Subject: enclosed stud welding cell

We are a small firm that builds welding machines to order, each for a single customer, about twenty a year. We need an enclosed, numerically controlled cell that welds studs from bulk onto sheet metal parts, because our customers still set them by hand.

Studs are tipped, flanged, to ISO 13918 type PT, M3 to M10 and up to 40 mm long. The first order uses M6 x 16, at ten studs a minute. The working field is 500 x 350 mm, covered at 100 mm/s with parts and fixture of up to 50 kg. Position must hold to 0.15 mm and repeat to 0.05 mm.

The first customer welds polished stainless lids, 150 mm across and 34 mm deep, with four studs on an 80 mm circle, two lids to a load. Later customers will bring vessels up to 450 mm tall.

Shut, the cell may take 1.75 m of width and 1.35 m of depth, controls included. It must stay under 2.0 m high and 350 kg. Opened for loading, it may spread to 3.0 m, and the opening must be at least 1.05 m wide. The operator watches the weld without a mask and refills studs from the front without opening the guard.

The site gives 230 V single phase, fused at 10 A, and dry air at 6 bar. Opening the guard must stop motion and welding, and the welding circuit must be below 60 V within one second.

We are a machine-building workshop. We have no moulds or dies made for such numbers, and two fitters assemble each cell.

# The design

**What the brief settles**

- Payload: 50 kg is 500 N, and it may stand at the edge of the field while the axis is at the end of its travel.
- Tall work: a 450 mm vessel needs that much room under the raised head. A 34 mm lid then needs a pedestal.
- Rate: ten studs a minute leaves 6 s for each.
- Single customers: fixture, stud size and working height change from order to order, so these parts must come off without touching the axes.

**Layout: the work moves, the studs stay put**

| Choice | Taken | Alternative, and why it loses |
|---|---|---|
| Motion | Cross table under a fixed head | A gantry moves only a light head, but the stud hose and welding cable must then follow it over 500 x 350 mm, above 450 mm work |
| Doors | Two leaves sliding outward | Leaves that pass each other open half of the 1410 mm between the posts, 705 mm; hinged leaves swing into the console |
| Stud feeder | In a drawer below the deck | On the roof sheet its lid would lie at 1680 + 272 = 1952 mm, and be filled overhead |
| Frame | 45 mm aluminium slot profile, 2.1 kg/m | Welded 45 x 3 steel tube weighs 4.0 kg/m and needs machined seats |

The table sweeps 600 + 500 = 1100 mm by 375 + 350 = 725 mm, inside the 1500 x 960 mm frame. The X bed hangs on three saddles between two 90 mm square bearers. Set on top of them it would stand 67 mm higher, and so would everything above it.

**Two axes of one design**

Each axis has a 200 W servomotor, a 16 x 5 ball screw and two size 15 rails.

- Speed: 100 mm/s ÷ 5 mm × 60 = 1200 rpm, for a 3000 rpm motor.
- Force: 0.64 Nm × 2π ÷ 0.005 m × 0.9 = 720 N. Moving 100 kg at 1 m/s² takes 100 N plus friction.
- Guide blocks: with the load at a corner of the field and Y at its end, the levers on the X carriage are 175 + 175 = 350 mm across the rails and 250 mm along them. The blocks stand 96 mm apart across and 90 mm along, so the payload puts 500 × 350 ÷ 96 ÷ 2 + 500 × 250 ÷ 90 ÷ 2 + 125 = 1730 N on one of them, well within this size's dynamic rating of over 11 kN.

A pair of 7001 angular contact bearings holds the driven end of the screw; a 6000 bearing floats at the other. The first rail bears on a milled shoulder, and the second follows the carriage. Rubber buffers stand 5 mm beyond the travel.

**A head that loads itself**

A 25 mm air cylinder drives the head down by up to 80 mm with 0.6 × π × 25² ÷ 4 = 295 N. An adjustable stop takes this force within the slide, so the column feels only the plunge spring and the weight. The slide also shifts 20 mm up or down on its arm for coarse height.

Studs arrive through a tube at 30 degrees and turn in two bends of 15. A plunger pushes each one into a slit bronze chuck. The chuck's 5.4 mm bore grips an M6 shank of 5.79 mm by springing each jaw 0.2 mm.

A solenoid lifts the stud and a spring plunges it. The spring's rate is 79,300 × 0.9⁴ ÷ (8 × 7.6³ × 12) = 1.23 N/mm, so it presses with 16 N at rest and 25 N at the full 7 mm lift. The work first presses the stud back 2 mm, so with about 9 N of weight the coil must start against 28 N, besides the pull of hose and cable. I expect 35 N from it, still to be tested. If that pull takes more than the 7 N left, the spring must be set softer.

**Energy, and getting rid of it**

Four 22,000 µF capacitors at 200 V store ½ × 0.088 × 200² = 1760 J. A 4 A charger fills them in 0.088 × 200 ÷ 4 = 4.4 s.

When the safety relay drops, two normally closed relays each put a 4.7 ohm resistor of their own across the bank. Either alone brings it to 60 V in 4.7 × 0.088 × ln(200 ÷ 60) = 0.5 s. Were there only one and it failed, the 1 kΩ bleeder would need 1000 × 0.088 × ln(200 ÷ 60) = 106 s. The safety relay also opens the contactor, removes drive torque and dumps the air.

With both relays the voltage halves in 2.35 × 0.088 × ln 2 = 0.14 s, with one in 0.29 s. The firing board times this whenever the guard opens on a charged bank. If it takes over 0.2 s, the board refuses to charge until the failed relay is replaced.

Current returns through copper jaws on each lid. Laminate under the fixture and behind the head keeps it out of the bearings.

**Holding two lids at working height**

Each lid sits on a 416 mm tube, which brings its top to 1199 mm, 43 mm below the raised stud. A short land on the spigot locates it, so a tilted lid doesn't jam. Two air clamps press the jaws on its side wall. A plastic template leaves only four 25 mm openings over the polished face.

**Making twenty a year without moulds**

| Pieces | Material | Process, and what it asks |
|---|---|---|
| Posts, rails, column | 6063-T6 | Sawn, drilled and tapped in jigs; square ends, screws in the cores |
| Beds, carriages, slide parts | 6061-T6 | Routed or milled from plate; rail seats and datum in one set-up |
| Panels, hoods, trays | 5052-H32, DC01 steel | Laser cut, some folded; open corners |
| Door panes | Tinted PC | Routed flat |
| Feeder bowl, funnel, console case | PA12 | Sintered from powder; the spiral track needs no tool |
| Fixture base, clamp blocks, insulator | Laminate | Routed or milled; most screw heads on washers |
| Jaws, earth bar | Copper | Milled |
| Chuck; guide sleeve | Spring bronze; brass | Turned; the chuck slit into four jaws |
| Piston, plunger | C45 steel | Turned; the piston hardened and ground |

Bought parts include rails, screws, motors, drives, cylinders, valves, door carriages, safety switches, capacitors and the bowl drive.

**Hoses and moving leads**

The stud hose keeps a 130 mm bend radius. A 40 mm stud then needs 40² ÷ (8 × 130) = 1.5 mm of bow, and an M6 stud has about 1.6 mm in the 8 mm bore. Leads to the moving axes run in sleeved loops on the deck, clipped at both ends.

**Assembly and service**

The fitters load the slot nuts and build the frame. The X axis is finished on the bench, then bolted in; controller and deck follow. The Y bed arrives with its rails and screw, and gets its carriage and motor in place. Table and fixture come next, then column and head, feeder, walls, doors, console and welder. For filling, the feeder pulls out 350 mm below the doors, which puts the middle of its lid 85 mm in front of the frame.

**Check against the brief**

| Target | Verdict |
|---|---|
| Field 500 x 350 mm, 100 mm/s | Met: travels of 500 and 350 mm, at 1200 of 3000 rpm |
| 50 kg | Met for drives and guides: 720 N for 100 N plus friction, and 1.7 of over 11 kN on a block |
| 0.15 mm position, 0.05 mm repeat | Position missed without correction, 0.24 mm with full load at the edge of the field; with the control's correction, and the repeat, to be tested; see below |
| M3 to M10, up to 40 mm | Missed so far: only the M6 set is designed. Each other size needs its own, from bowl to chuck. M10 at 1760 J is to be tested |
| Ten studs a minute | Charging allows 13; feeding to be tested |
| Two lids, four studs each | Met, but the outermost stud, 210 + 40 = 250 mm from the table's middle, uses the full X travel |
| 450 mm vessels | Met: 511 mm from table to raised stud |
| 1.75 x 1.35 x 2.0 m shut | Met: 1.54 x 1.19 x 1.78 m |
| 3.0 m opened, 1.05 m opening | Met: 2.67 m spread. Opening 1.21 m above the console, and 605 + 446 = 1051 mm beside it, with the key out of its switch and before fitting tolerances; see below |
| 350 kg | About 306 kg estimated; to be weighed |
| 230 V 10 A, 6 bar | Met in steady running, about 8.2 A; both drives at their peak would draw 14.6 A for a moment, so each must be limited to its rated 1.6 A, which still gives 720 N, and the 10 A breaker is to be tested |
| Guard stops everything; 60 V in 1 s | Voltage met by calculation, 0.5 s with either discharge relay alone; how long axes and head run on without torque and air must be worked out; both to be tested |
| View without a mask | Tinted panes; shade to be tested |
| Refill from the front | Met: the lid comes out 200 mm below the shut doors |
| No moulds or dies, two fitters | Met: no piece needs a mould or die of its own, and most of both axes is built on the bench; assembly by two is to be tried |

The weak spots are my trade-offs:

- Full load at the end of Y tilts the bearers by an estimated 0.2 mrad. Over 600 mm up to the lid that is 0.12 mm, most of the 0.15 mm allowed. At the edge of the field the load's lever doubles from 175 to 350 mm, and 0.24 mm is too much. So the control corrects Y for this lean, measured with each customer's load at both ends of Y, each time in the middle and at both ends of X, since the bearers give most at mid-span. It must take off at least 0.24 - 0.15 = 0.09 mm; a correction that is right to a quarter leaves 0.24 ÷ 4 = 0.06 mm. What it reaches is to be tested. The screws' lead error, the give of the guides and the lean along X come on top; they have to be worked out, and corrected too if the total passes 0.15 mm.
- The Y motor passes the column with 6 mm to spare, and at the top height setting the head cylinder clears the roof by 2 mm. The 2 mm roof sheet may sag by that much, so it needs a stiffener beside the cylinder.
- The console stands at the right end of the opening, with 1 mm to spare on the 1.05 m beside it. Set 367 mm nearer the middle it would leave 684 mm, and work of up to 50 kg would be lifted over it and might be dropped. Its foot is notched round the corner gusset, and the emergency stop sits on the front of the right post, beside the console's end. A key left in the console's switch would stand in the 1.05 m, so it is drawn before loading. Fitting alone can use up the 1 mm, so the switch must move to the console's right end, which leaves 605 + 457 = 1062 mm.
- The emergency stop's middle is only 473 mm above the floor, and a hand control belongs at 600 mm or more. It must move up to the console's lid, which has room at its left front.
- The lead loops rub on the deck; their life is to be tested.
- Switch plugs with the same pins are alike, so a fitter can swap two of them. They must get keyed housings before release.

**Stud sets and a higher stop still to be designed**

The model that follows has no set for studs other than M6. For each size the bowl, chute, escapement slider and lid, hose, feed tube, guide sleeve and chuck have to be worked out, and below M6 the plunger too. These sets hold up only their own orders.

The emergency stop is still drawn at 473 mm. The release of every cell waits for its move to the console's lid.

design.py (build123d, millimetres) builds the pieces and their assembly, and ends with product, the parts list, where each made piece names the folder of its shop programs. Part 1 of 5:

FILE: design.py
"""Enclosed NC stud welding cell: a cross table under a fixed welding head, with its welder, feeder and controller."""

import math
from collections import defaultdict
from contextlib import contextmanager
from functools import cache

from build123d import *


X, Y, Z = Vector(1, 0, 0), Vector(0, 1, 0), Vector(0, 0, 1)
CUT = Mode.SUBTRACT
PITCH = {3: 0.5, 4: 0.7, 5: 0.8, 6: 1, 8: 1.25, 10: 1.5, 12: 1.75}
CLEAR = {3: 3.4, 4: 4.5, 5: 5.5, 6: 6.6, 8: 9, 10: 11}
HEAD_ROOM = {3: 6.5, 4: 8, 5: 9.5, 6: 11, 8: 15}
WASHER_D, WASHER_T = {6: 12, 8: 16}, 1.6
LEAD_IN = 0.5

# Cabinet: 45 series slot profile, slot 10
WIDTH, DEPTH, FRAME_Z, TOP_Z = 1500, 960, 55, 1725
CELL, SLOT, LIP, CORE_BORE, KEY_HOLE, END_TAP = 45, 10, 3.5, 6.8, 7, 25
HALF = CELL / 2
LONG_RAIL, SIDE_RAIL = WIDTH - 2 * CELL, DEPTH - 2 * CELL
POST_X, REAR_Y = WIDTH / 2 - HALF, DEPTH - HALF
SHELF_Z, DECK_Z, TIE_Z = FRAME_Z + CELL, 630, 855
LOW_Z, BEARER_Z, TRACK_Z, ROOF_Z = SHELF_Z - HALF, DECK_Z - HALF, DECK_Z + HALF, TOP_Z - HALF
FOOT_TAP, FOOT_STEM = 42, 28
WALL_T, SHELF_T, LINING_T = 2, 3, 25
SIDE_SCREW_Y, REAR_SCREW_X, WALL_SCREW_Z = (120, 480, 840), (-600, -200, 200, 600), (LOW_Z, BEARER_Z, ROOF_Z)
GUSSET, GUSSET_T, GUSSET_TOE, GUSSET_SCREW = 75, 36, 8, 48
LAMP_AT, LAMP_L, STOP_Z = (675, 460), 220, 473

# Doors
DOOR_W, DOOR_OPEN, BAND_H, BAND_T, PANE_T, DOOR_Y = 730, 605, 200, 6, 6, -35
TRACK_INSET, PANE_INSET, TRACK_T, TRACK_PITCH = 35, 77.5, 18, 50
DOOR_Z = (TRACK_Z - TRACK_INSET, ROOF_Z + TRACK_INSET)
RUNNER_X, RUNNER_HOLES = 55, [(x, y) for x in (-41, -10, 10, 41) for y in (-23.5, 23.5)]
PANE_SCREWS = [(x, y) for x in (30, 365, 700) for y in (98, 175)]
HANDLE_X, HANDLE_L, HANDLE_D, HANDLE_SCREWS = 50, 370, 32, (-150, 0, 150)
ACTUATOR_X, ACTUATOR_SCREWS, ACTUATOR_DROP = 115, (7, 53), 9.5
GUARD_L, GUARD_W, GUARD_H, GUARD_T, GUARD_Y, GUARD_Z, GUARD_POST_X = 400, 40, 30, 3, -23, 1750, 172
DOOR_SWITCH_L, DOOR_SWITCH_SCREWS, SHUT_X, SWITCH_GAP = 75, (-25, 25), 1, 3
STRIP_L, STRIP_W, STRIP_H, ANGLE_T, CLOSING_BUFFER_D, CLOSING_BUSH = 975, 50, 25, 3, 20, 8

# Stud axis and the two table axes; along, across and up from the middle of a bed's underside
STUD_Y, TIP_Z = 385, 1242
X_TRAVEL, Y_TRAVEL, X_POSE, Y_POSE, LEAD = 500, 350, 130, 93, 5
BED_T, BED_TOP, CHANNEL_W, FLOOR_T, STAGE_H = 22, 25, 60, 8, 72
RAIL_V, RAIL_W, RAIL_PITCH, SCREW_W, BLOCK_TOP, BLOCK_U, BLOCK_W, BLOCK_HOLES = 48, 15, 60, 30, 50, 45, 34, 26
CARRIAGE_L, CARRIAGE_W, CARRIAGE_T, WING_V, WING_HOLE_V = 160, 168, 11, 68, 76
COVER_LIP, LIP_GROOVE, RING_NIP = 8.5, 3.5, 0.1
BED_BOLT_U, TABLE_BOLT_U, OVERRUN, BUFFER_L, BUFFER_W = 70, 50, 5, 5, 55.5
END_T, END_W, END_H, END_SCREW_W, COVER_SCREW_V, DRIVE_END = 15, 128, 68, 11, 45, 69
BEARING_BLOCK_L, BEARING_SCREW_V, COVER_HOLES, MOTOR_PCD, NUT_PCD = 22, 22, 27, 70, 38
NUT_SCREWS = [(u, v) for u in (-12, 12) for v in (-20, 20)]
DOWEL_D, DOWEL_OUT, DOWEL_PRESS, DOWEL_SLIP = 5, 8, 4.98, 5.02
END_DOWEL_V, BEARING_DOWEL, NUT_DOWEL_V = 37.5, (7, 13), 20
BEARER_V, SADDLE_U, SADDLE_W, SADDLE_H, SWITCH_V = 132.5, (-310, 0, 310), 40, 40, 77
CLIP_BAND, CLIP_T, CLIP_REACH, LARGE_SLEEVE, SMALL_SLEEVE = 15, 1.5, 10, 16, 11
CABLE_ARM_U, CABLE_ARM_V, CABLE_ARM_T, CABLE_ARM_SCREWS, ARM_CLIP = (290, 390), (68, 126), 3, [(300, 77), (324, 77)], (374, 114)
TABLE_OFFSET = 50
X_BED_Z = DECK_Z - CELL - BED_T
Y_BED_Z, Y_BED_Y = X_BED_Z + STAGE_H, STUD_Y - TABLE_OFFSET

# Table and twin fixture, from the middle of the table
TABLE_L, TABLE_W, TABLE_T, FACING_T, TABLE_SLOT = 600, 375, 20, 4, 8.2
TABLE_Y, TABLE_Z = STUD_Y + Y_POSE, Y_BED_Z + STAGE_H
TABLE_SLOTS = range(-175, 176, 50)
FACING_SCREWS = [(x, y) for x in (-280, 0, 280) for y in (-150, 150)]
MANIFOLD_Y, MANIFOLD_SCREWS, EARTH_BAR_AT = -125, (-28, 28), (-280, 75)
TABLE_CLIPS = [(-265, -100), (-265, 0)]
BASE_X, BASE_Y, BASE_T = (-225, 300), (-178, 119), 15
STATIONS = [(-90, -Y_POSE), (210, -Y_POSE)]
BASE_SCREWS = [(-190, 75), (280, 75), *((x + dx, y) for x, _ in STATIONS for dx, y in ((-78, -125), (20, 25)))]  # one at the heel of each upright
WORK_D, TUBE_WALL, TUBE_L, LID_H, SPIGOT_T, SPIGOT_SCREW = 150, 2, 416, 34, 15, 50
UPRIGHT_L, CLAMP_R, REAR_UPRIGHT, CLAMP_BLOCK, CLAMP_BLOCK_T = 389, 108, (55, 95), 60, 30
JAW_R, JAW_W, JAW_H, CLAMP_STROKE, CLAMP_SCREWS = 91, 40, 27, 5, [(114, -13), (114, 13)]
TEMPLATE_R, TEMPLATE_T, STUD_CIRCLE = 80, 34, 80
KEY_PIN, KEY_PIN_SEAT = (REAR_UPRIGHT[0], REAR_UPRIGHT[1] - HALF + LIP), 8  # stands in a slot of the rear upright
TEMPLATE_PIN_L, TEMPLATE_NOTCH, SPIGOT_LAND, SPIGOT_TAPER = 90, (10.2, 23), 9, 2.5
WORK_TOP = TABLE_Z + TABLE_T + FACING_T + BASE_T + TUBE_L + 3 + LID_H

# Column, arm and head slide
COLUMN_Y, COLUMN_TOP, FOOT_T, FOOT_W, FOOT_SCREW_X = 815, 1302, 15, 160, 65
COLUMN_Z = DECK_Z + WALL_T + FOOT_T
BRACE_T = DEPTH - 2 * CELL - COLUMN_Y
ARM_Y, ARM_H, ARM_TAIL_H, ARM_SCREWS = 510, 60, 38, [(x, z) for x in (-38, 38) for z in (15, 45)]
PLATE_W, PLATE_T, PLATE_Z, PLATE_H, HEIGHT_SETTING = 100, 15, 1286, 275, 20
GUIDE_X, GUIDE_Y, STROKE = 20, 471, 80
LOWER_BLOCK_Z, LOWER_BLOCK_H, UPPER_BLOCK_Z, UPPER_BLOCK_H = 1296, 15, 1488, 20
CYLINDER_NOSE, ROD_OUT, ROD_THREAD, ROD_NUT_H = 22, 28, 22, 5  # ISO 6432, bore 25: BF, WF and AM, and the rod's lock nut
SLIDE_H, SLIDE_W, SLIDE_Y, INSULATOR_T = 70, 68, (448, 486), 12
INSULATOR_SCREWS, BODY_SCREWS = [(x, z) for x in (-28.5, 28.5) for z in (10, 60)], (15, 50)

# Welding head
BODY_Z, BODY_H, BODY_W, BODY_SEAT, GUIDE_PIN = 153, 80, 44, 14, (16.5, 13)
CHUCK_Z, SLEEVE_Z, SLEEVE_L, SLEEVE_D, SLEEVE_BORE, NOSE_D, NOSE_L = 4, 68, 48, 28, 8.8, 18, 11
PISTON_Z, PISTON_L, PISTON_D, BARREL_D = 126, 118, 16, 12
STUD_L, LIFT, PLUNGE, PORT_Z = 16, 7, 98, 121
PLUNGE_DEPTH, POLE_D, SHIM_T = 2, 18, 0.3
RIM_H, RIM_BORE, POLE_NOSE_D, POLE_NOSE_L = 5, 15, 14, 5.5  # the pole's nose dips into the armature's rim
WELD_STROKE = TIP_Z - WORK_TOP + PLUNGE_DEPTH  # where the depth stop is set for this work
FEED_Z, FEED_CROSS, FEED_ANGLE, FEED_SEAT, FEED_MOUTH, FEED_LOCK, FEED_TUBE_D, FEED_TUBE_L = 84, 3, 30, 20, 58, 51, 14, 105
FEED_W, FEED_D, FEED_SLIT, FEED_CLAMPS, RELIEF_L = 50, 38, (1, 30), [(-19, 7), (19, 7)], 33
ARMATURE_Z = BODY_Z + BODY_H - BODY_SEAT
ARMATURE_H, HOUSING_H, HOUSING_D, COIL_Z, COIL_H, SPRING_Z, SPRING_L = 51, 75, 42, 37, 28, 43, 30
DISPLAY_Z, DISPLAY_SCREWS = 43, [(17, -22), (-17, 22)]

# Console
CONSOLE_X, CONSOLE_Y, CONSOLE_Z, CONSOLE_TILT = 582, -112.5, 774.5, 19
CONSOLE_W, CONSOLE_D, CONSOLE_H, CONSOLE_WALL = 250, 138, 78, 3
BEAM_L, BEAM_Y, BEAM_SCREW_X, CONSOLE_FOOT_T = 205, -74.5, 75, 10
CONSOLE_LID_SCREWS = [(x, y) for x in (-116, 116) for y in (-60, 60)]
CONSOLE_FLOOR_SCREWS, CONDUIT_AT = [(x, y) for x in (-75, 75) for y in (8, 42)], (-20, -35)
CONSOLE_CONTROLS = {"Black button": [(-78, 44), (92, 30), (75, -44)], "Grey button": [(-42, 44)], "Red button": [(0, 44), (72, 0)], "Knob": [(-45, -5)], "Joystick": [(18, -12)]}

# Controller under the deck, from the front middle of its underside
CONTROL_X, CONTROL_Z, CONTROL_W, CONTROL_H = 82, 478, 475, 148
CONTROL_D = STUD_Y - BEARER_V - 2 * CELL
CONTROL_CONDUIT, CONTROL_BOARD_AT, CONTROL_DATA_AT = (10, 45), (151, 58), (110, 55)
HANGER_W, HANGER_D, HANGER_SCREW = 18, 22, (13, -12)
CORNER_LEG, CORNER_Z, CORNER_L, CORNER_SCREW, CORNER_SCREW_Z = 25, 9, 96, 13.5, (42, 100)
CONTROL_UNITS = {"Servo drive": [(-155, 32, -90), (-155, 85, -90)], "Power supply": [(-165, 135, -90)], "Contactor": [(8, 106, 0)], "Safety relay": [(54, 60, 0)], "Terminal strip": [(108, 135, 90)]}  # x, y, turn
CONTROL_PORTS, PORT_D, PORT_H, UNIT_SCREW_Y = (-48, 54, 160, 205), 40, 30, 28
BOARD_L, BOARD_W, BOARD_T, BOARD_HOLES, STANDOFF_H = 160, 100, 1.6, [(x, y) for x in (-75, 0, 75) for y in (-45, 45)], 10
SENSORS = ["X_HOME", "X_MIN", "X_MAX", "Y_HOME", "Y_MIN", "Y_MAX", "HEAD_UP", "HEAD_DOWN", "ON_WORK", "AIR"]
CONTROL_PLUGS = {"24 V": (74, 4), "SAFE": (74, 28), "console": (-74, -14), "data": (-74, 24), "valves": (-46, -44), "welder": (-17, -44), "X drive": (22, -44), "Y drive": (50, -44),
                 **{name: (11.5 * (k - 5 + (k > 4)), 44) for k, name in enumerate(SENSORS)}}
FIRING_PLUGS = {"24 V": (74, 4), "armed": (74, 27), "lift": (60, 44), "gun": (41, 44), "dump": (24, 44), "dump 2": (-65, 44), "fire": (13, 44), "charge": (-13, 44), "fan": (-24, 44), "volts": (-37, 44), "controller": (-54, 44),
                "data": (-74, 24), "keypad": (-74, -10), "display": (60, -44), "button 1": (-63, -44), "button 2": (-53, -44), **{f"lamp {k + 1}": (10 * (k - 4 + (k > 3)), -44) for k in range(8)}}
VALVES_AT, REGULATOR_AT, MAINS_AT, BREAKER_AT, FRAME_EARTH_X = (-20, 500), (-520, 500), (250, 530), (165, 530), 430
EARTH_STUDS = {"rear": (350, 530), "controller": (183, 122), "welder": (10, 450), "welder bond": (184, 425), "feeder": (-195, 90), "feeder bond": (120, 110), "hood": (60, 70)}

# Welder and feeder: width, depth, height, height of the upright front, setback of the slope
CASE_T, HOOD_T, HOOD_SCREW = 2, 1.5, (60, 14)
WELDER, WELDER_AT = (400, 510, 182, 100, 65), (435, 15, 115)
WELDER_FRONT = {"Gas coupling": [(-155, 26)], "Welding socket": [(-91, 33), (-35, 33), (21, 33)], "Control socket": [(77, 33)], "Fuse holder": [(107, 37)], "Air coupling": [(171, 25), (171, 52)]}
WELDER_SLOPE = {"Main switch": [(-145, 64)], "Black button": [(-171, 19), (-138, 19)], "Lamp": [(-49 + 21 * k, 86) for k in range(8)]}
WELDER_REAR = {"Welding socket": [(-150, 60), (-100, 60)], "Control socket": [(-50, 60)], "Cable gland": [(0, 60)]}
LCD_AT, LCD_SIZE, KEYPAD_AT, KEYPAD_SLOT, DATA_AT, DATA_SIZE = (24, 58), (150, 26), (24, 24), (18, 5), (131, 39), (10, 30)
CAPACITORS, CAPACITOR_H, TERMINAL_Y, CAN_WASHER_T, CAN_HOLE = [(x, 300) for x in (-123, -41, 41, 123)], 143, 16, 5, 16
BUSBAR_LUGS, RESISTOR_TAG = (-170, -82, 82, 170), 12
RESISTORS = {"Bleeder": ([(-110, 225)], (65, 47, 24), (35, 37)), "Dump resistor": ([(110, 385), (115, 460)], (90, 73, 42), (70, 57))}  # places, size, hole pitches
WELDER_UNITS = {"Thyristor": [(-120, 420, 0)], "Dump relay": [(-50, 400, 0), (-22, 227, 90)], "Transducer": [(0, 385, 0)]}
CHARGER_AT, WELD_BOARD_AT, FAN_AT, FAN_HOLES = (90, 160), (-90, 140), (110, 95), 71.5
FEEDER, FEEDER_AT, PLINTH_T = (455, 320, 272, 178, 60), (-348, 100, 145), 20
FEEDER_SLOPE = {"Black button": [(-190, 38)], "Knob": [(-42, 38)], "Blue button": [(41, 38)], "Lamp": [(-160 + 22 * k, 92) for k in range(6)], "Green lamp": [(-214, 98)]}
FEEDER_REAR = {"Cable gland": [(-150, 50), (110, 50), (160, 50)]}
ROCKER_AT, PULL_X, PULL_SPAN, PULL_PLATE_T = (-182, 45), -15, 195, 12
PLINTH_SCREWS, CATCH_AT, CATCH_SCREW, CATCH_D = [(x, y) for x in (-200, 200) for y in (80, 285)], (30, -22), 12.5, 16
DRAWER_X, DRAWER_TRAVEL, DRAWER_L, DRAWER_FLOOR, DRAWER_RAIL_SCREWS, DRAWER_SCREWS = 190, 350, 600, 3, (-30, 630), (30, 250)
SHELF_BEARER_X = (FEEDER_AT[0] + DRAWER_X, FEEDER_AT[0] - DRAWER_X, 390)
LID_D, LID_T, FUNNEL_GAP, FUNNEL_SCREW = 186, 3, 4, 100
BOWL_AT, BOWL_D, BOWL_H, VIBRATOR_H, VIBRATOR_SCREW, DRIVE_PIN, TRACK_RISE = (-90, 165), 200, 60, 95, 60, 40, 44
CHUTE_R, CHUTE_L, CHUTE_W, CHUTE_H, CHUTE_SCREWS, SHANK_SLOT = 93, 115, 14, 52, (60, 77), 6.5
GATE_AT, GATE_Z, GATE_H, GATE_STROKE, GATE_POSTS, TRIAC_AT = (BOWL_AT[0] + CHUTE_L + 5, BOWL_AT[1] - CHUTE_R), 82, 62, 20, [(17, -20), (-8, 45)], (150, 105, 0)

ALU, BLACK_ALU, STEEL, BLACK = "aluminium", "#151517 anodised aluminium", "zinc steel", "black plastic"
DARK, GREY, WHITE, BLUE = "#232126 paint", "#8f8d88 paint", "#e4e5e2 paint", "#0f4a6b paint"
PROFILE_ALLOY, PLATE_ALLOY, SHEET_ALLOY = "aluminium 6063-T6", "aluminium 6061-T6", "aluminium 5052-H32"
PIECES = {}


def made(name, material, finish, **more):
    """Lists a piece that the shop makes."""
    PIECES[name] = {"folder": name.lower().replace(" ", "_").replace("-", "_"), "material": material, "finish": finish, **more}
    return cache


def bought(name, sold_as, finish=None, grams=None, **more):
    """Lists a piece that is bought."""
    PIECES[name] = {"bought": sold_as, **({"finish": finish} if finish else {}), **({"grams": grams} if grams else {}), **more}
    return cache


def thread(male, d, start, end, pitch=None):
    return {"male": male, "d": d, "pitch": pitch or PITCH[d], "from": list(start), "to": list(end)}


def tapped(d, points, way, depth):
    return [thread(False, d, p, Vector(p) + way * depth) for p in points]


# Features; each works on the part that is being built
def pose(point, way=Z, x=None):
    return Location(Plane(point, x_dir=x or (Y if abs(Vector(way).X) > 0.9 else X - Vector(way) * Vector(way).X), z_dir=way))


def square(side):
    return [(a * side / 2, b * side / 2) for a in (-1, 1) for b in (-1, 1)]


def level(points, z=0):
    return [(x, y, z) for x, y in points]


def both(points):
    """An outline from its right half."""
    return [*points, *[(-x, y) for x, y in reversed(points) if x]]


def outline(points, r=0):
    with BuildSketch() as sketch:
        with BuildLine():
            Polyline(*points, close=True)
        make_face()
        if r:
            fillet(sketch.vertices(), r)
    return sketch.sketch


def prism(sketch, plane, start, end, mode=Mode.ADD):
    extrude(plane.offset(start) * sketch, end - start, dir=plane.z_dir, mode=mode)


def block(x, y, z, r=0, mode=Mode.ADD):
    """Each size is a width about the origin, or (from, to); r rounds the upright corners."""
    (x0, x1), (y0, y1), (z0, z1) = (s if isinstance(s, tuple) else (-s / 2, s / 2) for s in (x, y, z))
    prism(outline([(x0, y0), (x1, y0), (x1, y1), (x0, y1)], r), Plane.XY, z0, z1, mode)


def slots(length, width, points, z, angle=0):
    with BuildSketch() as sketch:
        with Locations(*points):
            SlotOverall(length, width, rotation=angle)
    prism(sketch.sketch, Plane.XY, *z, CUT)


def turned(points, mode=Mode.ADD, axis=Axis.Z):
    """Revolves (radius, height) about z, or (along, radius) about x."""
    revolve((Plane.XZ if axis == Axis.Z else Plane.XY) * outline(points), axis, mode=mode)


def rod(d, points, way, length, mode=Mode.ADD):
    with Locations(*[pose(p, way) for p in points]):
        Cylinder(d / 2, length, align=(Align.CENTER, Align.CENTER, Align.MIN), mode=mode)


def hexagon(across, z, mode=Mode.ADD):
    with BuildSketch() as sketch:
        RegularPolygon(across / 2, 6, major_radius=False)
    prism(sketch.sketch, Plane.XY, *z, mode)


def drill(d, points, way, depth):
    rod(d, points, way, depth, CUT)


def cone(d, points, way, depth):
    with Locations(*[pose(p, way) for p in points]):
        Cone(d / 2, d / 2 - depth, depth, align=(Align.CENTER, Align.CENTER, Align.MIN), mode=CUT)


def seat(d, points, way, depth):
    """A bore that fits, with its lead-in."""
    drill(d, points, way, depth)
    cone(d + 2 * LEAD_IN, points, way, LEAD_IN)


def ream(d, points, way, depth):
    """A blind hole for a pin; the drill goes a little further."""
    seat(d, points, way, depth)
    drill(round(d - 0.2, 1), points, way, depth + 1.5)


def tap(d, points, way, depth):
    """A blind thread; the tap drill goes three pitches further."""
    drill(d, points, way, depth)
    drill(round(d - PITCH[d] + 0.01, 1), points, way, depth + 3 * PITCH[d])


def counterbore(d, points, way, depth, through):
    drill(CLEAR[d], points, way, through)
    drill(HEAD_ROOM[d], points, way, depth)


def washer_seat(d, points, way, depth, through):
    """A counterbore in laminate: the head lies at that depth, on a washer."""
    drill(CLEAR[d], points, way, through)
    drill(WASHER_D[d] + 1, points, way, depth + WASHER_T)


def countersink(d, points, way, through):
    drill(CLEAR[d], points, way, through)
    cone(2.24 * d, points, way, (2.24 * d - CLEAR[d]) / 2)


def folded(points, t, r):
    """Section of a bent strip: points run along its outside, and every bend turns left."""
    points = [Vector(p) for p in points]
    ways = [(b - a).normalized() for a, b in zip(points, points[1:])]
    lefts = [Z.cross(w) * t for w in ways]
    inside = [points[0] + lefts[0], *(p + (a + b) / (1 + a.dot(b) / t**2) for p, a, b in zip(points[1:], lefts, lefts[1:])), points[-1] + lefts[-1]]
    with BuildSketch() as sketch:
        with BuildLine():
            FilletPolyline(*points, radius=r + t)
            FilletPolyline(*inside, radius=r)
            Line(points[0], inside[0])
            Line(points[-1], inside[-1])
        make_face()
    return sketch.sketch


def channel(width, height, t, r):
    return folded([(-width / 2, height), (-width / 2, 0), (width / 2, 0), (width / 2, height)], t, r)


ALONG_Y = Plane((0, 0, 0), x_dir=X, z_dir=-Y)


def prism_y(sketch, y0, y1, mode=Mode.ADD):
    """Extrudes a sketch in (x, z) from y0 to y1."""
    prism(sketch, ALONG_Y, -y1, -y0, mode)


# Frame
def cores(across, high):
    return [((i - (across - 1) / 2) * CELL, (j - (high - 1) / 2) * CELL) for i in range(across) for j in range(high)]


@cache
def profile_section(across, high):
    """Slot profile of across x high cells: a T-slot in each outer face, a core bore in each cell, hollow between."""
    t_slot = outline(both([(6, 8.5), (11, 13.5), (11, HALF - LIP), (SLOT / 2, HALF - LIP), (SLOT / 2, HALF + 1)]))
    hollow = outline(both([(9.5, -20.5), (9.5, -12.7), (14, -8.2), (14, 8.2), (9.5, 12.7), (9.5, 20.5)]))
    cells = cores(across, high)
    with BuildSketch() as section:
        RectangleRounded(across * CELL, high * CELL, 3)
        for x, y in cells:
            for angle, (dx, dy) in {0: (0, 1), 90: (-1, 0), 180: (0, -1), 270: (1, 0)}.items():
                if (x + dx * CELL, y + dy * CELL) not in cells:
                    add(Pos(x, y) * Rot(0, 0, angle) * t_slot, mode=CUT)
                elif dx + dy > 0:
                    add(Pos(x + dx * HALF, y + dy * HALF) * Rot(0, 0, angle + 90) * hollow, mode=CUT)
        if across > 1 and high > 1:
            Rectangle(28, 28, mode=CUT)
        with GridLocations(across * CELL - 11.5, high * CELL - 11.5, 2, 2):
            RectangleRounded(7.5, 7.5, 1, mode=CUT)
        with Locations(*cells):
            Circle(CORE_BORE / 2, mode=CUT)
    return section.sketch


def end_taps(across, high, length):
    """(point, way) of the M8 threads in both ends of a profile."""
    return [((x, y, z), way) for x, y in cores(across, high) for z, way in ((0, Z), (length, -Z))]


def profile(across, high, length, key_holes=(), ends=True):
    """A length of profile along z; key_holes (point, way) let a key through the core to a connector screw."""
    with BuildPart() as part:
        prism(profile_section(across, high), Plane.XY, 0, length)
        for point, way in end_taps(across, high, length) if ends else ():
            drill(8, [point], way, END_TAP)
        for point, way in key_holes:
            drill(KEY_HOLE, [point], way, CELL)
    return part.part


BEARER_Y = (STUD_Y - BEARER_V, STUD_Y + BEARER_V)
BEARER_SLOTS = [y + s * HALF for y in BEARER_Y for s in (-1, 1)]
POST_HOLES = [((-HALF, 0, z - FRAME_Z), X) for z in (LOW_Z, BEARER_Z, TRACK_Z, TIE_Z - HALF, TIE_Z + HALF, ROOF_Z)] + [((0, -HALF, z - FRAME_Z), Y) for z in (*WALL_SCREW_Z, BEARER_Z - CELL)]
SHELF_RAIL_HOLES = [((-HALF, 0, LONG_RAIL / 2 + x), X) for x in SHELF_BEARER_X]
DECK_SIDE_HOLES = [((-HALF, cell, y - CELL), X) for cell, at in ((-HALF, (*BEARER_SLOTS, COLUMN_Y - HALF, COLUMN_Y + HALF)), (HALF, BEARER_SLOTS)) for y in at]


@made("Post", PROFILE_ALLOY, ALU)
def make_post():
    with BuildPart() as part:
        add(profile(1, 1, TOP_Z - FRAME_Z, POST_HOLES, ends=False))
        tap(12, [(0, 0, 0)], Z, FOOT_TAP)
    return part.part


@made("Long rail", PROFILE_ALLOY, ALU)
def make_long_rail():
    return profile(1, 1, LONG_RAIL)


@made("Shelf rail", PROFILE_ALLOY, ALU)
def make_shelf_rail():
    return profile(1, 1, LONG_RAIL, SHELF_RAIL_HOLES)


@made("Side rail", PROFILE_ALLOY, ALU)
def make_side_rail():
    return profile(1, 1, SIDE_RAIL)


@made("Deck side rail", PROFILE_ALLOY, ALU)
def make_deck_side_rail():
    return profile(1, 2, SIDE_RAIL, DECK_SIDE_HOLES)


# The rated 500 N at the end of Y tilts the pair by 0.2 mrad, which is 0.12 at the top of the work
@made("Bearer", PROFILE_ALLOY, ALU)
def make_bearer():
    return profile(2, 2, LONG_RAIL)


@made("Deck rail", PROFILE_ALLOY, ALU)
def make_deck_rail():
    return profile(1, 2, LONG_RAIL)


@made("Gusset", PLATE_ALLOY, ALU)
def make_gusset():
    with BuildPart() as part:
        prism(outline([(0, 0), (GUSSET, 0), (GUSSET, GUSSET_TOE), (GUSSET_TOE, GUSSET), (0, GUSSET)]), Plane.XY, -GUSSET_T / 2, GUSSET_T / 2)
        drill(16, [(22, 22, GUSSET_T / 2)], -Z, GUSSET_T)
        counterbore(6, [(GUSSET_SCREW, GUSSET, 0)], -Y, GUSSET - 10, GUSSET)
        counterbore(6, [(GUSSET, GUSSET_SCREW, 0)], -X, GUSSET - 10, GUSSET)
    return part.part


PANEL_X = WIDTH / 2 - 2
SIDE_SCREWS = [(s * POST_X, y) for s in (-1, 1) for y in SIDE_SCREW_Y]
DECK_SCREWS = SIDE_SCREWS + [(x, y) for x in (-420, 540) for y in BEARER_SLOTS[1:3]]
COLUMN_SCREWS = [(x, y) for x in (-FOOT_SCREW_X, FOOT_SCREW_X) for y in (-HALF, HALF)]
DECK_PORT, DECK_PORTS = (90, 40), [(-135, 888), (135, 888), (-260, 888), (-640, 660)]  # hose and cable ways
AXIS_LOOP_END, TABLE_LOOP_ENDS = (-340, 888), [(-625, 600), (-655, 600)]  # where the moving leads are clipped to the deck
DECK_CLIPS = [(LARGE_SLEEVE, AXIS_LOOP_END, 90), (SMALL_SLEEVE, TABLE_LOOP_ENDS[0], 180), (SMALL_SLEEVE, TABLE_LOOP_ENDS[1], 0)]
DRAWER_FIXINGS = [(FEEDER_AT[0] + x, FEEDER_AT[1] + y) for x in (-DRAWER_X, DRAWER_X) for y in DRAWER_RAIL_SCREWS]
STRIKE_AT, STRIKE_SCREWS = (FEEDER_AT[0] + PULL_X + CATCH_AT[0], FEEDER_AT[1] + CATCH_D), [(-CATCH_SCREW, 12), (CATCH_SCREW, 12)]
UNION_CLIP = (-CELL, COLUMN_Y + HALF, 945)
RISER = (690, 895)  # where the roof's cables come down
LAMP_SCREWS = [(0, -80), (0, 80)]


def clip_centre(d):
    """The middle of a clip's loop, from its screw."""
    return Vector(d / 2 + CLIP_REACH, 0, d / 2 + CLIP_T)


def clip_place(d, at, angle, z=0):
    """Of a clip whose loop stands over a point of a level face."""
    return Pos(*at, z) * Rot(0, 0, angle) * Pos(-clip_centre(d).X, 0, 0)


@made("Shelf", SHEET_ALLOY, DARK)
def make_shelf():
    corner = LONG_RAIL / 2 - 1
    with BuildPart() as part:
        prism(outline(both([(corner, 2), (corner, CELL + 1), (PANEL_X, CELL + 1), (PANEL_X, DEPTH - CELL - 1), (corner, DEPTH - CELL - 1), (corner, DEPTH - 2)]), 2), Plane.XY, 0, SHELF_T)
        drill(CLEAR[6], level(SIDE_SCREWS + DRAWER_FIXINGS), Z, SHELF_T)
        drill(CLEAR[4], [(STRIKE_AT[0] + x, STRIKE_AT[1] + y, 0) for x, y in STRIKE_SCREWS], Z, SHELF_T)
    return part.part


@made("Deck", SHEET_ALLOY, "#77777a anodised aluminium")
def make_deck():
    with BuildPart() as part:
        block(2 * PANEL_X, (CELL + 1, DEPTH - CELL - 1), (0, WALL_T), 2)
        block((-reach(X_TRAVEL) - END_T - 3, reach(X_TRAVEL) + DRIVE_END + END_T + 3), (STUD_Y - CARRIAGE_W / 2 - 2, STUD_Y + CARRIAGE_W / 2 + 2), (0, WALL_T), 3, CUT)
        drill(CLEAR[6], level(DECK_SCREWS + [(x, COLUMN_Y + y) for x, y in COLUMN_SCREWS]), Z, WALL_T)
        drill(CLEAR[6], [clip_place(*clip).position for clip in DECK_CLIPS], Z, WALL_T)
        slots(*DECK_PORT, DECK_PORTS, (0, WALL_T))
        drill(16, [(*RISER, 0)], Z, WALL_T)
    return part.part


@made("Roof", SHEET_ALLOY, "#2c2e33 paint")
def make_roof():
    with BuildPart() as part:
        prism(channel(SIDE_RAIL - 2, 30, WALL_T, WALL_T), Plane.YZ, -LONG_RAIL / 2 + 2, LONG_RAIL / 2 - 2)
        block(2 * PANEL_X, SIDE_RAIL - 16, (0, WALL_T))
        drill(CLEAR[6], [(x, y - DEPTH / 2, 0) for x, y in SIDE_SCREWS], Z, WALL_T)
        drill(CLEAR[4], [(LAMP_AT[0] + x, LAMP_AT[1] + y - DEPTH / 2, 0) for x, y in LAMP_SCREWS], Z, WALL_T)
        drill(16, [(LAMP_AT[0], LAMP_AT[1] - DEPTH / 2, 0), (RISER[0], RISER[1] - DEPTH / 2, 0)], Z, WALL_T)  # cable ways
    return part.part


SIDE_PANEL_SCREWS = [(y - DEPTH / 2, z) for y in SIDE_SCREW_Y for z in WALL_SCREW_Z]
REAR_PANEL_SCREWS = [(x, z) for x in REAR_SCREW_X for z in (LOW_Z, TRACK_Z, ROOF_Z)]
VALVE_SCREWS, REGULATOR_SCREWS, MAINS_SCREWS, MAINS_BOX = [(-70, 0), (70, 0)], [(0, -15), (0, 15)], [(-32, 0), (32, 0)], (90, 80, 45)
REAR_UNITS = {"Valve terminal": (VALVES_AT, VALVE_SCREWS), "Air regulator": (REGULATOR_AT, REGULATOR_SCREWS), "Terminal box": (MAINS_AT, MAINS_SCREWS)}


@made("Side panel", SHEET_ALLOY, GREY)
def make_side_panel():
    with BuildPart() as part:
        block(SIDE_RAIL, (FRAME_Z, TOP_Z), (0, WALL_T), 2)
        drill(CLEAR[6], level(SIDE_PANEL_SCREWS), Z, WALL_T)
    return part.part


@made("Lining", "foam", "#2b2930 foam")  # flame-retardant melamine foam
def make_lining():
    with BuildPart() as part:
        block(SIDE_RAIL - 2, (DECK_Z + 7, TOP_Z - CELL - 7), (0, LINING_T))
    return part.part


@made("Rear panel", SHEET_ALLOY, DARK)
def make_rear_panel():
    with BuildPart() as part:
        block(WIDTH, (FRAME_Z, TOP_Z), (0, WALL_T), 2)
        drill(CLEAR[6], level(REAR_PANEL_SCREWS), Z, WALL_T)
        drill(CLEAR[5], [(at[0] + x, at[1] + z, 0) for at, holes in REAR_UNITS.values() for x, z in holes], Z, WALL_T)
        drill(CLEAR[5], [(*EARTH_STUDS["rear"], 0)], Z, WALL_T)
        drill(12.3, [(*BREAKER_AT, 0)], Z, WALL_T)
        drill(16.3, [(*MAINS_AT, 0), (REGULATOR_AT[0] - 70, REGULATOR_AT[1], 0)], Z, WALL_T)  # mains and air inlets
    return part.part


@bought("Levelling foot", "levelling foot M12, pad 80", "#55565a steel", 260, threads=[thread(True, 12, (0, 0, 30), (0, 0, FRAME_Z + FOOT_STEM))])
def make_levelling_foot():
    with BuildPart() as part:
        turned([(0, 0), (39, 0), (40, 2), (40, 6), (34, 11), (14, 19), (10, 22), (6, 22), (6, FRAME_Z + FOOT_STEM), (0, FRAME_Z + FOOT_STEM)])
        hexagon(14, (22, 29))
    return part.part


@bought("Post cap", "cover cap 45 x 45 with barbed peg", BLACK, 5)
def make_post_cap():
    with BuildPart() as part:
        block(CELL, CELL, (0, 3), 3)
        rod(CORE_BORE + 0.08, [(0, 0, 0)], -Z, 10)
    return part.part


@bought("Slot nut", "T-slot nut with spring ball, slot 10, M6", STEEL, 18, threads=tapped(6, [(0, 0, -1)], -Z, 11))
def make_slot_nut():
    """Its ball presses on the slot's floor, so that it stays where it is put."""
    with BuildPart() as part:
        prism(outline(both([(SLOT / 2 - 0.2, -1), (SLOT / 2 - 0.2, -LIP), (9.5, -LIP), (9.5, -9), (6.5, -12)])), Plane.YZ, -10, 10)
        drill(6, [(0, 0, 0)], -Z, 12)
        with Locations((6.5, 0, -12)):
            Sphere(2)
    return part.part


# Its flange bears on 81 mm2 of the slot's lips: 150 MPa at 12 kN
@bought("Connector screw", "profile connector screw M8 x 25, 10.9, flanged button head 17.8", STEEL, 13, threads=[thread(True, 8, (0, 0, 0), (0, 0, -END_TAP))])
def make_connector_screw():
    with BuildPart() as part:
        turned([(0, -END_TAP), (3.6, -END_TAP), (4, 0.4 - END_TAP), (4, 0), (8.9, 0), (8.9, 1.5), (6.5, 1.5), (3.5, 4.4), (0, 4.4)])
        hexagon(5, (1.2, 4.4), CUT)
    return part.part


@cache
def make_clip(d):
    with BuildPart() as part:
        block((-CLIP_BAND / 2, clip_centre(d).X), CLIP_BAND, (0, CLIP_T))
        for size, mode in ((d + 2 * CLIP_T, Mode.ADD), (d, CUT)):
            rod(size, [clip_centre(d) - Y * CLIP_BAND / 2], Y, CLIP_BAND, mode)
        drill(6.4, [(0, 0, 0)], Z, CLIP_T)
    return part.part


CLIPS = {LARGE_SLEEVE: "Large clip", SMALL_SLEEVE: "Small clip"}
for d, name in CLIPS.items():
    bought(name, f"lined cable clip DIN 3016, {d} x {CLIP_BAND}", "blackened steel", d)


@bought("Chamber lamp", "LED machine lamp 24 V 8 W", "#fffdf2 plastic", 240, threads=tapped(4, level(LAMP_SCREWS), -Z, 8))
def make_chamber_lamp():
    with BuildPart() as part:
        block(45, LAMP_L, (-26, 0), 5)
        fillet(part.edges().group_by(Axis.Z)[0], 4)
        drill(4, level(LAMP_SCREWS), -Z, 8)
    return part.part


STOP_SCREWS = (-27, 27)
bought("Stop button", "emergency stop in enclosure, 2 NC 24 V", "#d8342c plastic", 30)


@bought("Stop box", "emergency stop in enclosure, 2 NC 24 V", "#e9a612 plastic", 160)
def make_stop_box():
    with BuildPart() as part:
        block(72, 72, (-27, 32), 7)
        fillet(part.edges().group_by(Axis.Z)[-1], 3)
        rod(19, [(-15, 36, 5)], Y, 22)
        counterbore(6, [(x, 0, 32) for x in STOP_SCREWS], -Z, 49, 59)
    return part.part


@cache
def make_stop_button():
    with BuildPart() as part:
        turned([(0, 32), (14, 32), (14, 46), (20, 48), (20, 56), (16, 61), (8, 63), (0, 63)])
    return part.part


@bought("Valve terminal", "valve terminal, six 5/2 valves with exhaust throttles and a safety dump valve, 24 V 1 W each", "#3b4e63 plastic", 900, threads=tapped(5, level(VALVE_SCREWS), Z, 10))
def make_valve_terminal():
    with BuildPart() as part:
        block(160, 80, (0, 25))
        for k in range(6):
            block((-59 + 20 * k, -41 + 20 * k), 70, (25, 55), 2)
            rod(8, [(-50 + 20 * k, y, 55) for y in (-25, 25)], Z, 6)  # a throttle for each way
        drill(5, level(VALVE_SCREWS), Z, 10)
    return part.part


@bought("Air regulator", "filter regulator G1/4 with pressure switch 24 V, 6 bar", "#50555c plastic", 450, threads=tapped(5, level(REGULATOR_SCREWS), Z, 10))
def make_air_regulator():
    with BuildPart() as part:
        block(50, 50, (0, 55), 4)
        rod(38, [(0, 25, 30)], Y, 40)
        rod(40, [(0, -25, 30)], -Y, 55)
        rod(40, [(0, 0, 55)], Z, 14)
        drill(5, level(REGULATOR_SCREWS), Z, 10)
    return part.part


@bought("Terminal box", "shut terminal box 230 V 16 A: live and neutral terminals, an earth bar of eight, gripping cable entries", "#8a8d90 plastic", 220, threads=tapped(5, level(MAINS_SCREWS), Z, 10))
def make_terminal_box():
    with BuildPart() as part:
        block(*MAINS_BOX[:2], (0, MAINS_BOX[2]), 5)
        drill(26, [(0, 0, 0)], Z, 20)  # the inlet's gland opens into it
        drill(5, level(MAINS_SCREWS), Z, 10)
    return part.part


# Doors; a band's x runs from the door's closing edge, and its y from the door's top or bottom edge
def band(hand, actuator):
    with BuildPart() as part:
        block(tuple(sorted((0, hand * DOOR_W))), (0, BAND_H), (0, BAND_T), 1)
        countersink(5, [(hand * (RUNNER_X + x), TRACK_INSET + y, BAND_T) for x, y in RUNNER_HOLES], -Z, BAND_T)
        drill(5, [(hand * x, y, 0) for x, y in PANE_SCREWS], Z, BAND_T)
        if actuator:
            drill(CLEAR[4], [(hand * (ACTUATOR_X + x), ACTUATOR_DROP, 0) for x in ACTUATOR_SCREWS], Z, BAND_T)
    return part.part


@made("Left upper band", SHEET_ALLOY, "#c3c2bd aluminium")
def make_left_upper_band():
    return band(1, True)


@made("Left lower band", SHEET_ALLOY, "#c3c2bd aluminium")
def make_left_lower_band():
    return band(-1, False)


@made("Right upper band", SHEET_ALLOY, "#c3c2bd aluminium")
def make_right_upper_band():
    return band(-1, True)


@made("Right lower band", SHEET_ALLOY, "#c3c2bd aluminium")
def make_right_lower_band():
    return band(1, False)


DOOR_H, DOOR_MID = DOOR_Z[1] - DOOR_Z[0], sum(DOOR_Z) / 2
PANE_HOLES = [(x, s * (DOOR_H / 2 - y)) for x, y in PANE_SCREWS for s in (-1, 1)]


@made("Door pane", "PC", "#111716 plastic")
def make_door_pane():
    with BuildPart() as part:
        block((0, DOOR_W), DOOR_H - 2 * PANE_INSET, (0, PANE_T), 2)
        drill(6.5, level(PANE_HOLES + [(HANDLE_X, z) for z in HANDLE_SCREWS]), Z, PANE_T)
    return part.part


@cache
def handle_section():
    with BuildSketch() as section:
        with Locations((0, 30)):
            Circle(HANDLE_D / 2)
        add(outline(both([(12, 0), (12, 3), (6, 5), (6, 18)])))
        with Locations((0, 30)):
            Circle(HANDLE_D / 2 - 3, mode=CUT)
    return section.sketch


@made("Door handle", PROFILE_ALLOY, "#dcdcda aluminium")
def make_door_handle():
    with BuildPart() as part:
        prism(handle_section(), Plane.XY, -HANDLE_L / 2, HANDLE_L / 2)
        tap(5, [(0, 0, z) for z in HANDLE_SCREWS], Y, 11)
    return part.part


def track_section(play=0):
    return outline(both([(9 + play, 0), (9 + play, 7 - play), (15 + play, 10 - play), (15 + play, TRACK_T + play)]))


TRACK_HOLES = [-POST_X, *range(-675, 676, TRACK_PITCH), POST_X]


@bought("Door track", "linear guide rail 30 x 18 x 1500, aluminium with two steel shafts", "#c9c8c3 aluminium", 2300)
def make_door_track():
    with BuildPart() as part:
        prism(track_section(), Plane.YZ, -WIDTH / 2, WIDTH / 2)
        counterbore(6, [(x, 0, TRACK_T) for x in TRACK_HOLES], -Z, 7, TRACK_T)
    return part.part


@bought("Door runner", "linear ball carriage 100 x 70 for rail 30 x 18", ALU, 400, threads=tapped(5, level(RUNNER_HOLES, -DOOR_Y), -Z, 12))
def make_door_runner():
    with BuildPart() as part:
        block(100, 70, (4, -DOOR_Y))
        prism(track_section(0.05), Plane.YZ, -50, 50, CUT)
        drill(5, level(RUNNER_HOLES, -DOOR_Y), -Z, 12)
    return part.part


@bought("Door buffer", "rubber door buffer 35 x 14 with steel bush", "black rubber", 14)
def make_door_buffer():
    with BuildPart() as part:
        turned([(3.3, 0), (17.5, 0), (17.5, 12), (15.5, 14), (5.5, 14), (5.5, 7), (3.3, 7)])
    return part.part


CLOSING_SCREW = PANE_SCREWS[-1]
CLOSING_HOLES = [(CLOSING_SCREW[0], s * (DOOR_H / 2 - CLOSING_SCREW[1])) for s in (-1, 1)]
STRIP_FACE, STRIP_SCREWS = POST_X - SHUT_X - CLOSING_SCREW[0] + CLOSING_BUFFER_D / 2, [0, *(z for _, z in CLOSING_HOLES)]


@cache
def angle_section(width, height):
    return outline([(0, 0), (width, 0), (width, ANGLE_T), (ANGLE_T, ANGLE_T), (ANGLE_T, height), (0, height)])


@made("Gap strip", PROFILE_ALLOY, BLACK_ALU)
def make_gap_strip():
    """On each front post: it leaves 4 to the pane, and the door's closing buffers strike it."""
    with BuildPart() as part:
        prism(angle_section(STRIP_W, STRIP_H), Plane.XY, -STRIP_L / 2, STRIP_L / 2)
        drill(CLEAR[6], [(STRIP_FACE + ANGLE_T, 0, z) for z in STRIP_SCREWS], Y, ANGLE_T)
    return part.part


@bought("Closing buffer", "rubber door buffer 20 x 15 with steel bush", "black rubber", 7)
def make_closing_buffer():
    r = CLOSING_BUFFER_D / 2
    with BuildPart() as part:
        turned([(2.75, 0), (r, 0), (r, 13), (r - 2, 15), (5.25, 15), (5.25, CLOSING_BUSH), (2.75, CLOSING_BUSH)])
    return part.part


@bought("Door actuator", "coded actuator for a door safety switch", BLACK, 40, threads=tapped(4, [(x, -ACTUATOR_DROP, 0) for x in ACTUATOR_SCREWS], Z, 15))
def make_door_actuator():
    with BuildPart() as part:
        prism(outline([(0, -17), (60, -17), (60, -1), (33, -1), (33, 28), (0, 28)], 2), Plane.XY, 0, 15)
        drill(4, [(x, -ACTUATOR_DROP, 0) for x in ACTUATOR_SCREWS], Z, 15)
    return part.part


@bought("Door switch", "door safety switch with magnetic catch, 2 channels 24 V", "#3c403c plastic", 110, threads=tapped(4, [(x, 0, 0) for x in DOOR_SWITCH_SCREWS], -Z, 10))
def make_door_switch():
    with BuildPart() as part:
        block(DOOR_SWITCH_L, 26, (-37, 0), 2)
        drill(4, [(x, 0, 0) for x in DOOR_SWITCH_SCREWS], -Z, 10)
    return part.part


DOOR_SWITCH_X = ACTUATOR_X + SHUT_X - SWITCH_GAP - DOOR_SWITCH_L / 2
GUARD_SWITCH_HOLES = [(s * DOOR_SWITCH_X + x, 0, GUARD_H) for s in (-1, 1) for x in DOOR_SWITCH_SCREWS]
GUARD_POST_HOLES = [(s * GUARD_POST_X, GUARD_W / 2, 12) for s in (-1, 1)]
GUARD_BACK = GUARD_Y + GUARD_W / 2
GUARD_POST_T = HALF + 12.5 - GUARD_BACK


@cache
def guard_section():
    return outline(both([(GUARD_W / 2, GUARD_H), (GUARD_W / 2, 0), (GUARD_W / 2 - GUARD_T, 0), (GUARD_W / 2 - GUARD_T, GUARD_H - GUARD_T)]))


@made("Switch guard", PROFILE_ALLOY, "#9a9692 aluminium")
def make_switch_guard():
    with BuildPart() as part:
        prism(guard_section(), Plane.YZ, -GUARD_L / 2, GUARD_L / 2)
        drill(CLEAR[4], GUARD_SWITCH_HOLES, -Z, GUARD_T)
        drill(CLEAR[5], GUARD_POST_HOLES, -Y, GUARD_T)
    return part.part


@made("Guard post", PLATE_ALLOY, ALU)
def make_guard_post():
    with BuildPart() as part:
        block(28, (GUARD_BACK - HALF, 12.5), (0, 50), 1)
        counterbore(6, [(0, 0, 50)], -Z, 40, 50)
        drill(CLEAR[5], [(0, 12.5, GUARD_Z + 12 - TOP_Z)], -Y, GUARD_POST_T)
    return part.part


# The two table axes
def reach(travel):
    """From the middle of a bed to the faces that carry its buffers."""
    return (travel + CARRIAGE_L) / 2 + OVERRUN + BUFFER_L


def rail_holes(travel):
    count = int((reach(travel) - 20) // RAIL_PITCH)
    return [k * RAIL_PITCH for k in range(-count, count + 1)]


def switch_places(travel):
    """The home switch and both limit switches."""
    end = (travel + CARRIAGE_L) / 2
    return [(u, SWITCH_V) for u in (45 - end, -end - 2, end + 2)]


def bed_dowels(travel):
    """(point, way in) of the dowels for the bearing block and both end plates."""
    end = reach(travel)
    return [((u, s * v, w), way) for u, v, w, way in ((end + BEARING_DOWEL[0], BEARING_DOWEL[1], FLOOR_T, -Z), (-end, END_DOWEL_V, END_SCREW_W, X), (end + DRIVE_END, END_DOWEL_V, END_SCREW_W, -X)) for s in (-1, 1)]

def bed(travel, bolts):
    """The first rail bears on the inner wall of its groove, which is the axis's datum; the second follows the carriage."""
    end = reach(travel)
    length, groove = (-end, end + DRIVE_END), RAIL_W / 2 + 1.5
    with BuildPart() as part:
        block(length, CARRIAGE_W, (0, BED_TOP))
        block(length, CHANNEL_W, (FLOOR_T, BED_TOP), mode=CUT)
        for across in ((-RAIL_V - groove, RAIL_W / 2 - RAIL_V), (RAIL_V - groove, RAIL_V + groove)):
            block(length, across, (BED_T, BED_TOP), mode=CUT)
        tap(4, [(u, v, BED_T) for u in rail_holes(travel) for v in (-RAIL_V, RAIL_V)], -Z, 12)
        tap(3, level(switch_places(travel), BED_TOP), -Z, 8)
        drill(5, [(end + BEARING_BLOCK_L / 2, v, 0) for v in (-BEARING_SCREW_V, BEARING_SCREW_V)], Z, FLOOR_T)
        for u, way in ((-end, X), (end + DRIVE_END, -X)):
            tap(6, [(u, v, END_SCREW_W) for v in (-RAIL_V, RAIL_V)], way, 14)
        for point, way in bed_dowels(travel):
            drill(DOWEL_PRESS, [point], way, DOWEL_OUT + 3)
        counterbore(6, level(bolts, BED_TOP), -Z, BED_TOP - BED_SEAT, BED_TOP)
    return part.part


BED_SEAT = 15
X_BED_BOLTS = [(u, v) for u in SADDLE_U for v in (-BED_BOLT_U, BED_BOLT_U)]
Y_BED_BOLTS = [(TABLE_OFFSET + u, v) for u in (-WING_HOLE_V, WING_HOLE_V) for v in (-BED_BOLT_U, BED_BOLT_U)]
SADDLE_STEP = X_BED_Z - (DECK_Z - 2 * CELL)


@made("Saddle", PLATE_ALLOY, ALU)
def make_saddle():
    """It hangs under both bearers, and carries the X bed between them."""
    with BuildPart() as part:
        block(SADDLE_W, 2 * (BEARER_V + HALF + 15), (-SADDLE_H, -SADDLE_STEP))
        block(SADDLE_W, CARRIAGE_W, (-SADDLE_STEP, 0))
        tap(6, [(0, v, 0) for v in (-BED_BOLT_U, BED_BOLT_U)], -Z, 13)
        drill(CLEAR[6], [(0, y - STUD_Y, -SADDLE_H) for y in BEARER_SLOTS], Z, SADDLE_H)
    return part.part


@made("X bed", PLATE_ALLOY, BLACK_ALU)
def make_x_bed():
    return bed(X_TRAVEL, X_BED_BOLTS)


@made("Y bed", PLATE_ALLOY, BLACK_ALU)
def make_y_bed():
    with BuildPart() as part:
        add(bed(Y_TRAVEL, Y_BED_BOLTS))
        drill(5.05, [(TABLE_OFFSET + u, 0, 0) for u in (-WING_HOLE_V, WING_HOLE_V)], Z, FLOOR_T)
        tap(4, level(CABLE_ARM_SCREWS, BED_TOP), -Z, 10)
    return part.part


@made("Cable arm", SHEET_ALLOY, BLACK_ALU)
def make_cable_arm():
    """It holds the sleeve of the Y axis's leads, behind the bed's sweep."""
    with BuildPart() as part:
        block(CABLE_ARM_U, CABLE_ARM_V, (0, CABLE_ARM_T), 5)
        drill(CLEAR[4], level(CABLE_ARM_SCREWS), Z, CABLE_ARM_T)
        drill(CLEAR[6], [(*ARM_CLIP, 0)], Z, CABLE_ARM_T)
    return part.part


BLOCK_PLACES = [(u, v) for u in (-BLOCK_U, BLOCK_U) for v in (-RAIL_V, RAIL_V)]
BLOCK_SCREWS = [(u + a, v + b) for u, v in BLOCK_PLACES for a, b in square(BLOCK_HOLES)]
WING_H = STAGE_H - BLOCK_TOP
NUT_DOWELS = [(0, -NUT_DOWEL_V), (0, NUT_DOWEL_V)]
BLOCK_STOPS = [(u, (BLOCK_W + DOWEL_D) / 2 - RAIL_V) for u in (-BLOCK_U, BLOCK_U)]  # the first rail's blocks bear on these two dowels


@made("Carriage", PLATE_ALLOY, ALU)
def make_carriage():
    with BuildPart() as part:
        block(CARRIAGE_L, CARRIAGE_W, (0, WING_H))
        block(CARRIAGE_L, 2 * WING_V, (CARRIAGE_T, WING_H), mode=CUT)
        for side in ((-WING_V, 6 - WING_V), (WING_V - 6, WING_V)):  # room for the cover's lips
            block(CARRIAGE_L, side, (CARRIAGE_T - LIP_GROOVE, WING_H), mode=CUT)
        counterbore(4, level(BLOCK_SCREWS, CARRIAGE_T), -Z, 5.5, CARRIAGE_T)
        counterbore(5, level(NUT_SCREWS, CARRIAGE_T), -Z, 5.5, CARRIAGE_T)
        tap(6, [(s * u, v, WING_H) for s in (-1, 1) for u in (TABLE_BOLT_U, BED_BOLT_U) for v in (-WING_HOLE_V, WING_HOLE_V)], -Z, 14)
        ream(DOWEL_PRESS, [(0, v, WING_H) for v in (-WING_HOLE_V, WING_HOLE_V)], -Z, 9)
        seat(DOWEL_PRESS, level(NUT_DOWELS + BLOCK_STOPS, CARRIAGE_T), -Z, CARRIAGE_T)
    return part.part


NUT_HOLES, MOTOR_HOLES = square(NUT_PCD / math.sqrt(2)), square(MOTOR_PCD / math.sqrt(2))


# The housings and plates below have z along the screw, and their origin on its axis
@made("Nut housing", PLATE_ALLOY, ALU)
def make_nut_housing():
    with BuildPart() as part:
        block(52, 40, 40, 1)
        seat(28.04, [(0, 0, -20)], Z, 40)
        tap(5, level(NUT_HOLES, -20), Z, 12)
        tap(5, [(v, 20, u) for u, v in NUT_SCREWS], -Y, 12)
        ream(DOWEL_SLIP, [(v, 20, u) for u, v in NUT_DOWELS], -Y, DOWEL_OUT + 1)
    return part.part


END_SCREWS = [(v, END_SCREW_W - SCREW_W) for v in (-RAIL_V, RAIL_V)]


def end_plate():
    with BuildPart() as part:
        block(END_W, (-SCREW_W, END_H - SCREW_W), (0, END_T), 1)
        counterbore(6, level(END_SCREWS, END_T), -Z, 7, END_T)
        seat(DOWEL_SLIP, [(v, END_SCREW_W - SCREW_W, 0) for v in (-END_DOWEL_V, END_DOWEL_V)], Z, END_T)
        tap(4, [(v, END_H - SCREW_W, END_T / 2) for v in (-COVER_SCREW_V, COVER_SCREW_V)], -Y, 9)
    return part.part


@made("Idle plate", PLATE_ALLOY, BLACK_ALU)
def make_idle_plate():
    with BuildPart() as part:
        add(end_plate())
        seat(26.02, [(0, 0, 0)], Z, END_T)  # 6000 bearing, G7: it floats
        tap(4, [(0, BUFFER_W - SCREW_W, 0)], Z, 9)
    return part.part


@made("Motor plate", PLATE_ALLOY, BLACK_ALU)
def make_motor_plate():
    with BuildPart() as part:
        add(end_plate())
        seat(50.04, [(0, 0, END_T)], -Z, END_T)  # 60 servo flange: pilot 50, bolt circle 70
        drill(5, level(MOTOR_HOLES), Z, END_T)
        drill(12, [(CHANNEL_W - 6, 14, 0)], Z, END_T)
    return part.part


@made("Bearing block", PLATE_ALLOY, ALU)
def make_bearing_block():
    face = BEARING_BLOCK_L - RING_NIP
    with BuildPart() as part:
        block(CHANNEL_W - 2, (FLOOR_T - SCREW_W, 34), (0, face), 1)
        drill(23, [(0, 0, 0)], Z, face)
        seat(28, [(0, 0, face)], -Z, 16 - RING_NIP)  # two 7001 bearings; they stand proud, so that the cover clamps them
        tap(3, level(square(COVER_HOLES), face), -Z, 8)
        counterbore(5, [(v, 34, BEARING_BLOCK_L / 2) for v in (-BEARING_SCREW_V, BEARING_SCREW_V)], -Y, 18, 56)
        ream(DOWEL_SLIP, [(s * BEARING_DOWEL[1], FLOOR_T - SCREW_W, BEARING_DOWEL[0]) for s in (-1, 1)], Y, DOWEL_OUT + 0.5)
        tap(4, [(0, BUFFER_W - SCREW_W, 0)], Z, 9)
    return part.part


@made("Bearing cover", "stainless steel 304", "stainless steel")
def make_bearing_cover():
    with BuildPart() as part:
        block(38, 38, (0, 2), 3)
        drill(23, [(0, 0, 0)], Z, 2)
        drill(CLEAR[3], level(square(COVER_HOLES)), Z, 2)
    return part.part


def cover_screws(travel):
    return [(u, v) for u in (-reach(travel) - END_T / 2, reach(travel) + DRIVE_END + END_T / 2) for v in (-COVER_SCREW_V, COVER_SCREW_V)]


def axis_cover(travel):
    half = WING_V - 1.5
    with BuildPart() as part:
        prism(folded([(half, -COVER_LIP), (half, 1), (-half, 1), (-half, -COVER_LIP)], 1, 1), Plane.YZ, -reach(travel) - END_T, reach(travel) + DRIVE_END + END_T)
        drill(CLEAR[4], level(cover_screws(travel)), Z, 1)
    return part.part


@made("X cover", "steel DC01", "#4a4a4d paint")
def make_x_cover():
    return axis_cover(X_TRAVEL)


@made("Y cover", "steel DC01", "#4a4a4d paint")
def make_y_cover():
    return axis_cover(Y_TRAVEL)


def rail_section(play=0):
    side = RAIL_W / 2 + play
    return outline(both([(side, 0), (side, 5 + play), (side - 2, 7), (side - 2, 9), (side, 11 - play), (side, 15 + play)]))


def guide_rail(travel):
    with BuildPart() as part:
        prism(rail_section(), Plane.YZ, 8 - reach(travel), reach(travel) - 8)
        drill(CLEAR[4], [(u, 0, 0) for u in rail_holes(travel)], Z, 15)
        drill(7.5, [(u, 0, 15) for u in rail_holes(travel)], -Z, 5.3)
    return part.part


@bought("X rail", "linear guide rail HGR15 x 664", "steel", 960)
def make_x_rail():
    return guide_rail(X_TRAVEL)


@bought("Y rail", "linear guide rail HGR15 x 514", "steel", 745)
def make_y_rail():
    return guide_rail(Y_TRAVEL)


@bought("Guide block", "linear ball guide block HGH15CA with end seals", "steel", 180, threads=tapped(4, level(square(BLOCK_HOLES), 28), -Z, 6))
def make_guide_block():
    with BuildPart() as part:
        block(40, BLOCK_W, (4.3, 28))
        block(61, BLOCK_W - 1, (4.3, 27))
        prism(rail_section(0.03), Plane.YZ, -31, 31, CUT)
        drill(4, level(square(BLOCK_HOLES), 28), -Z, 6)
    return part.part
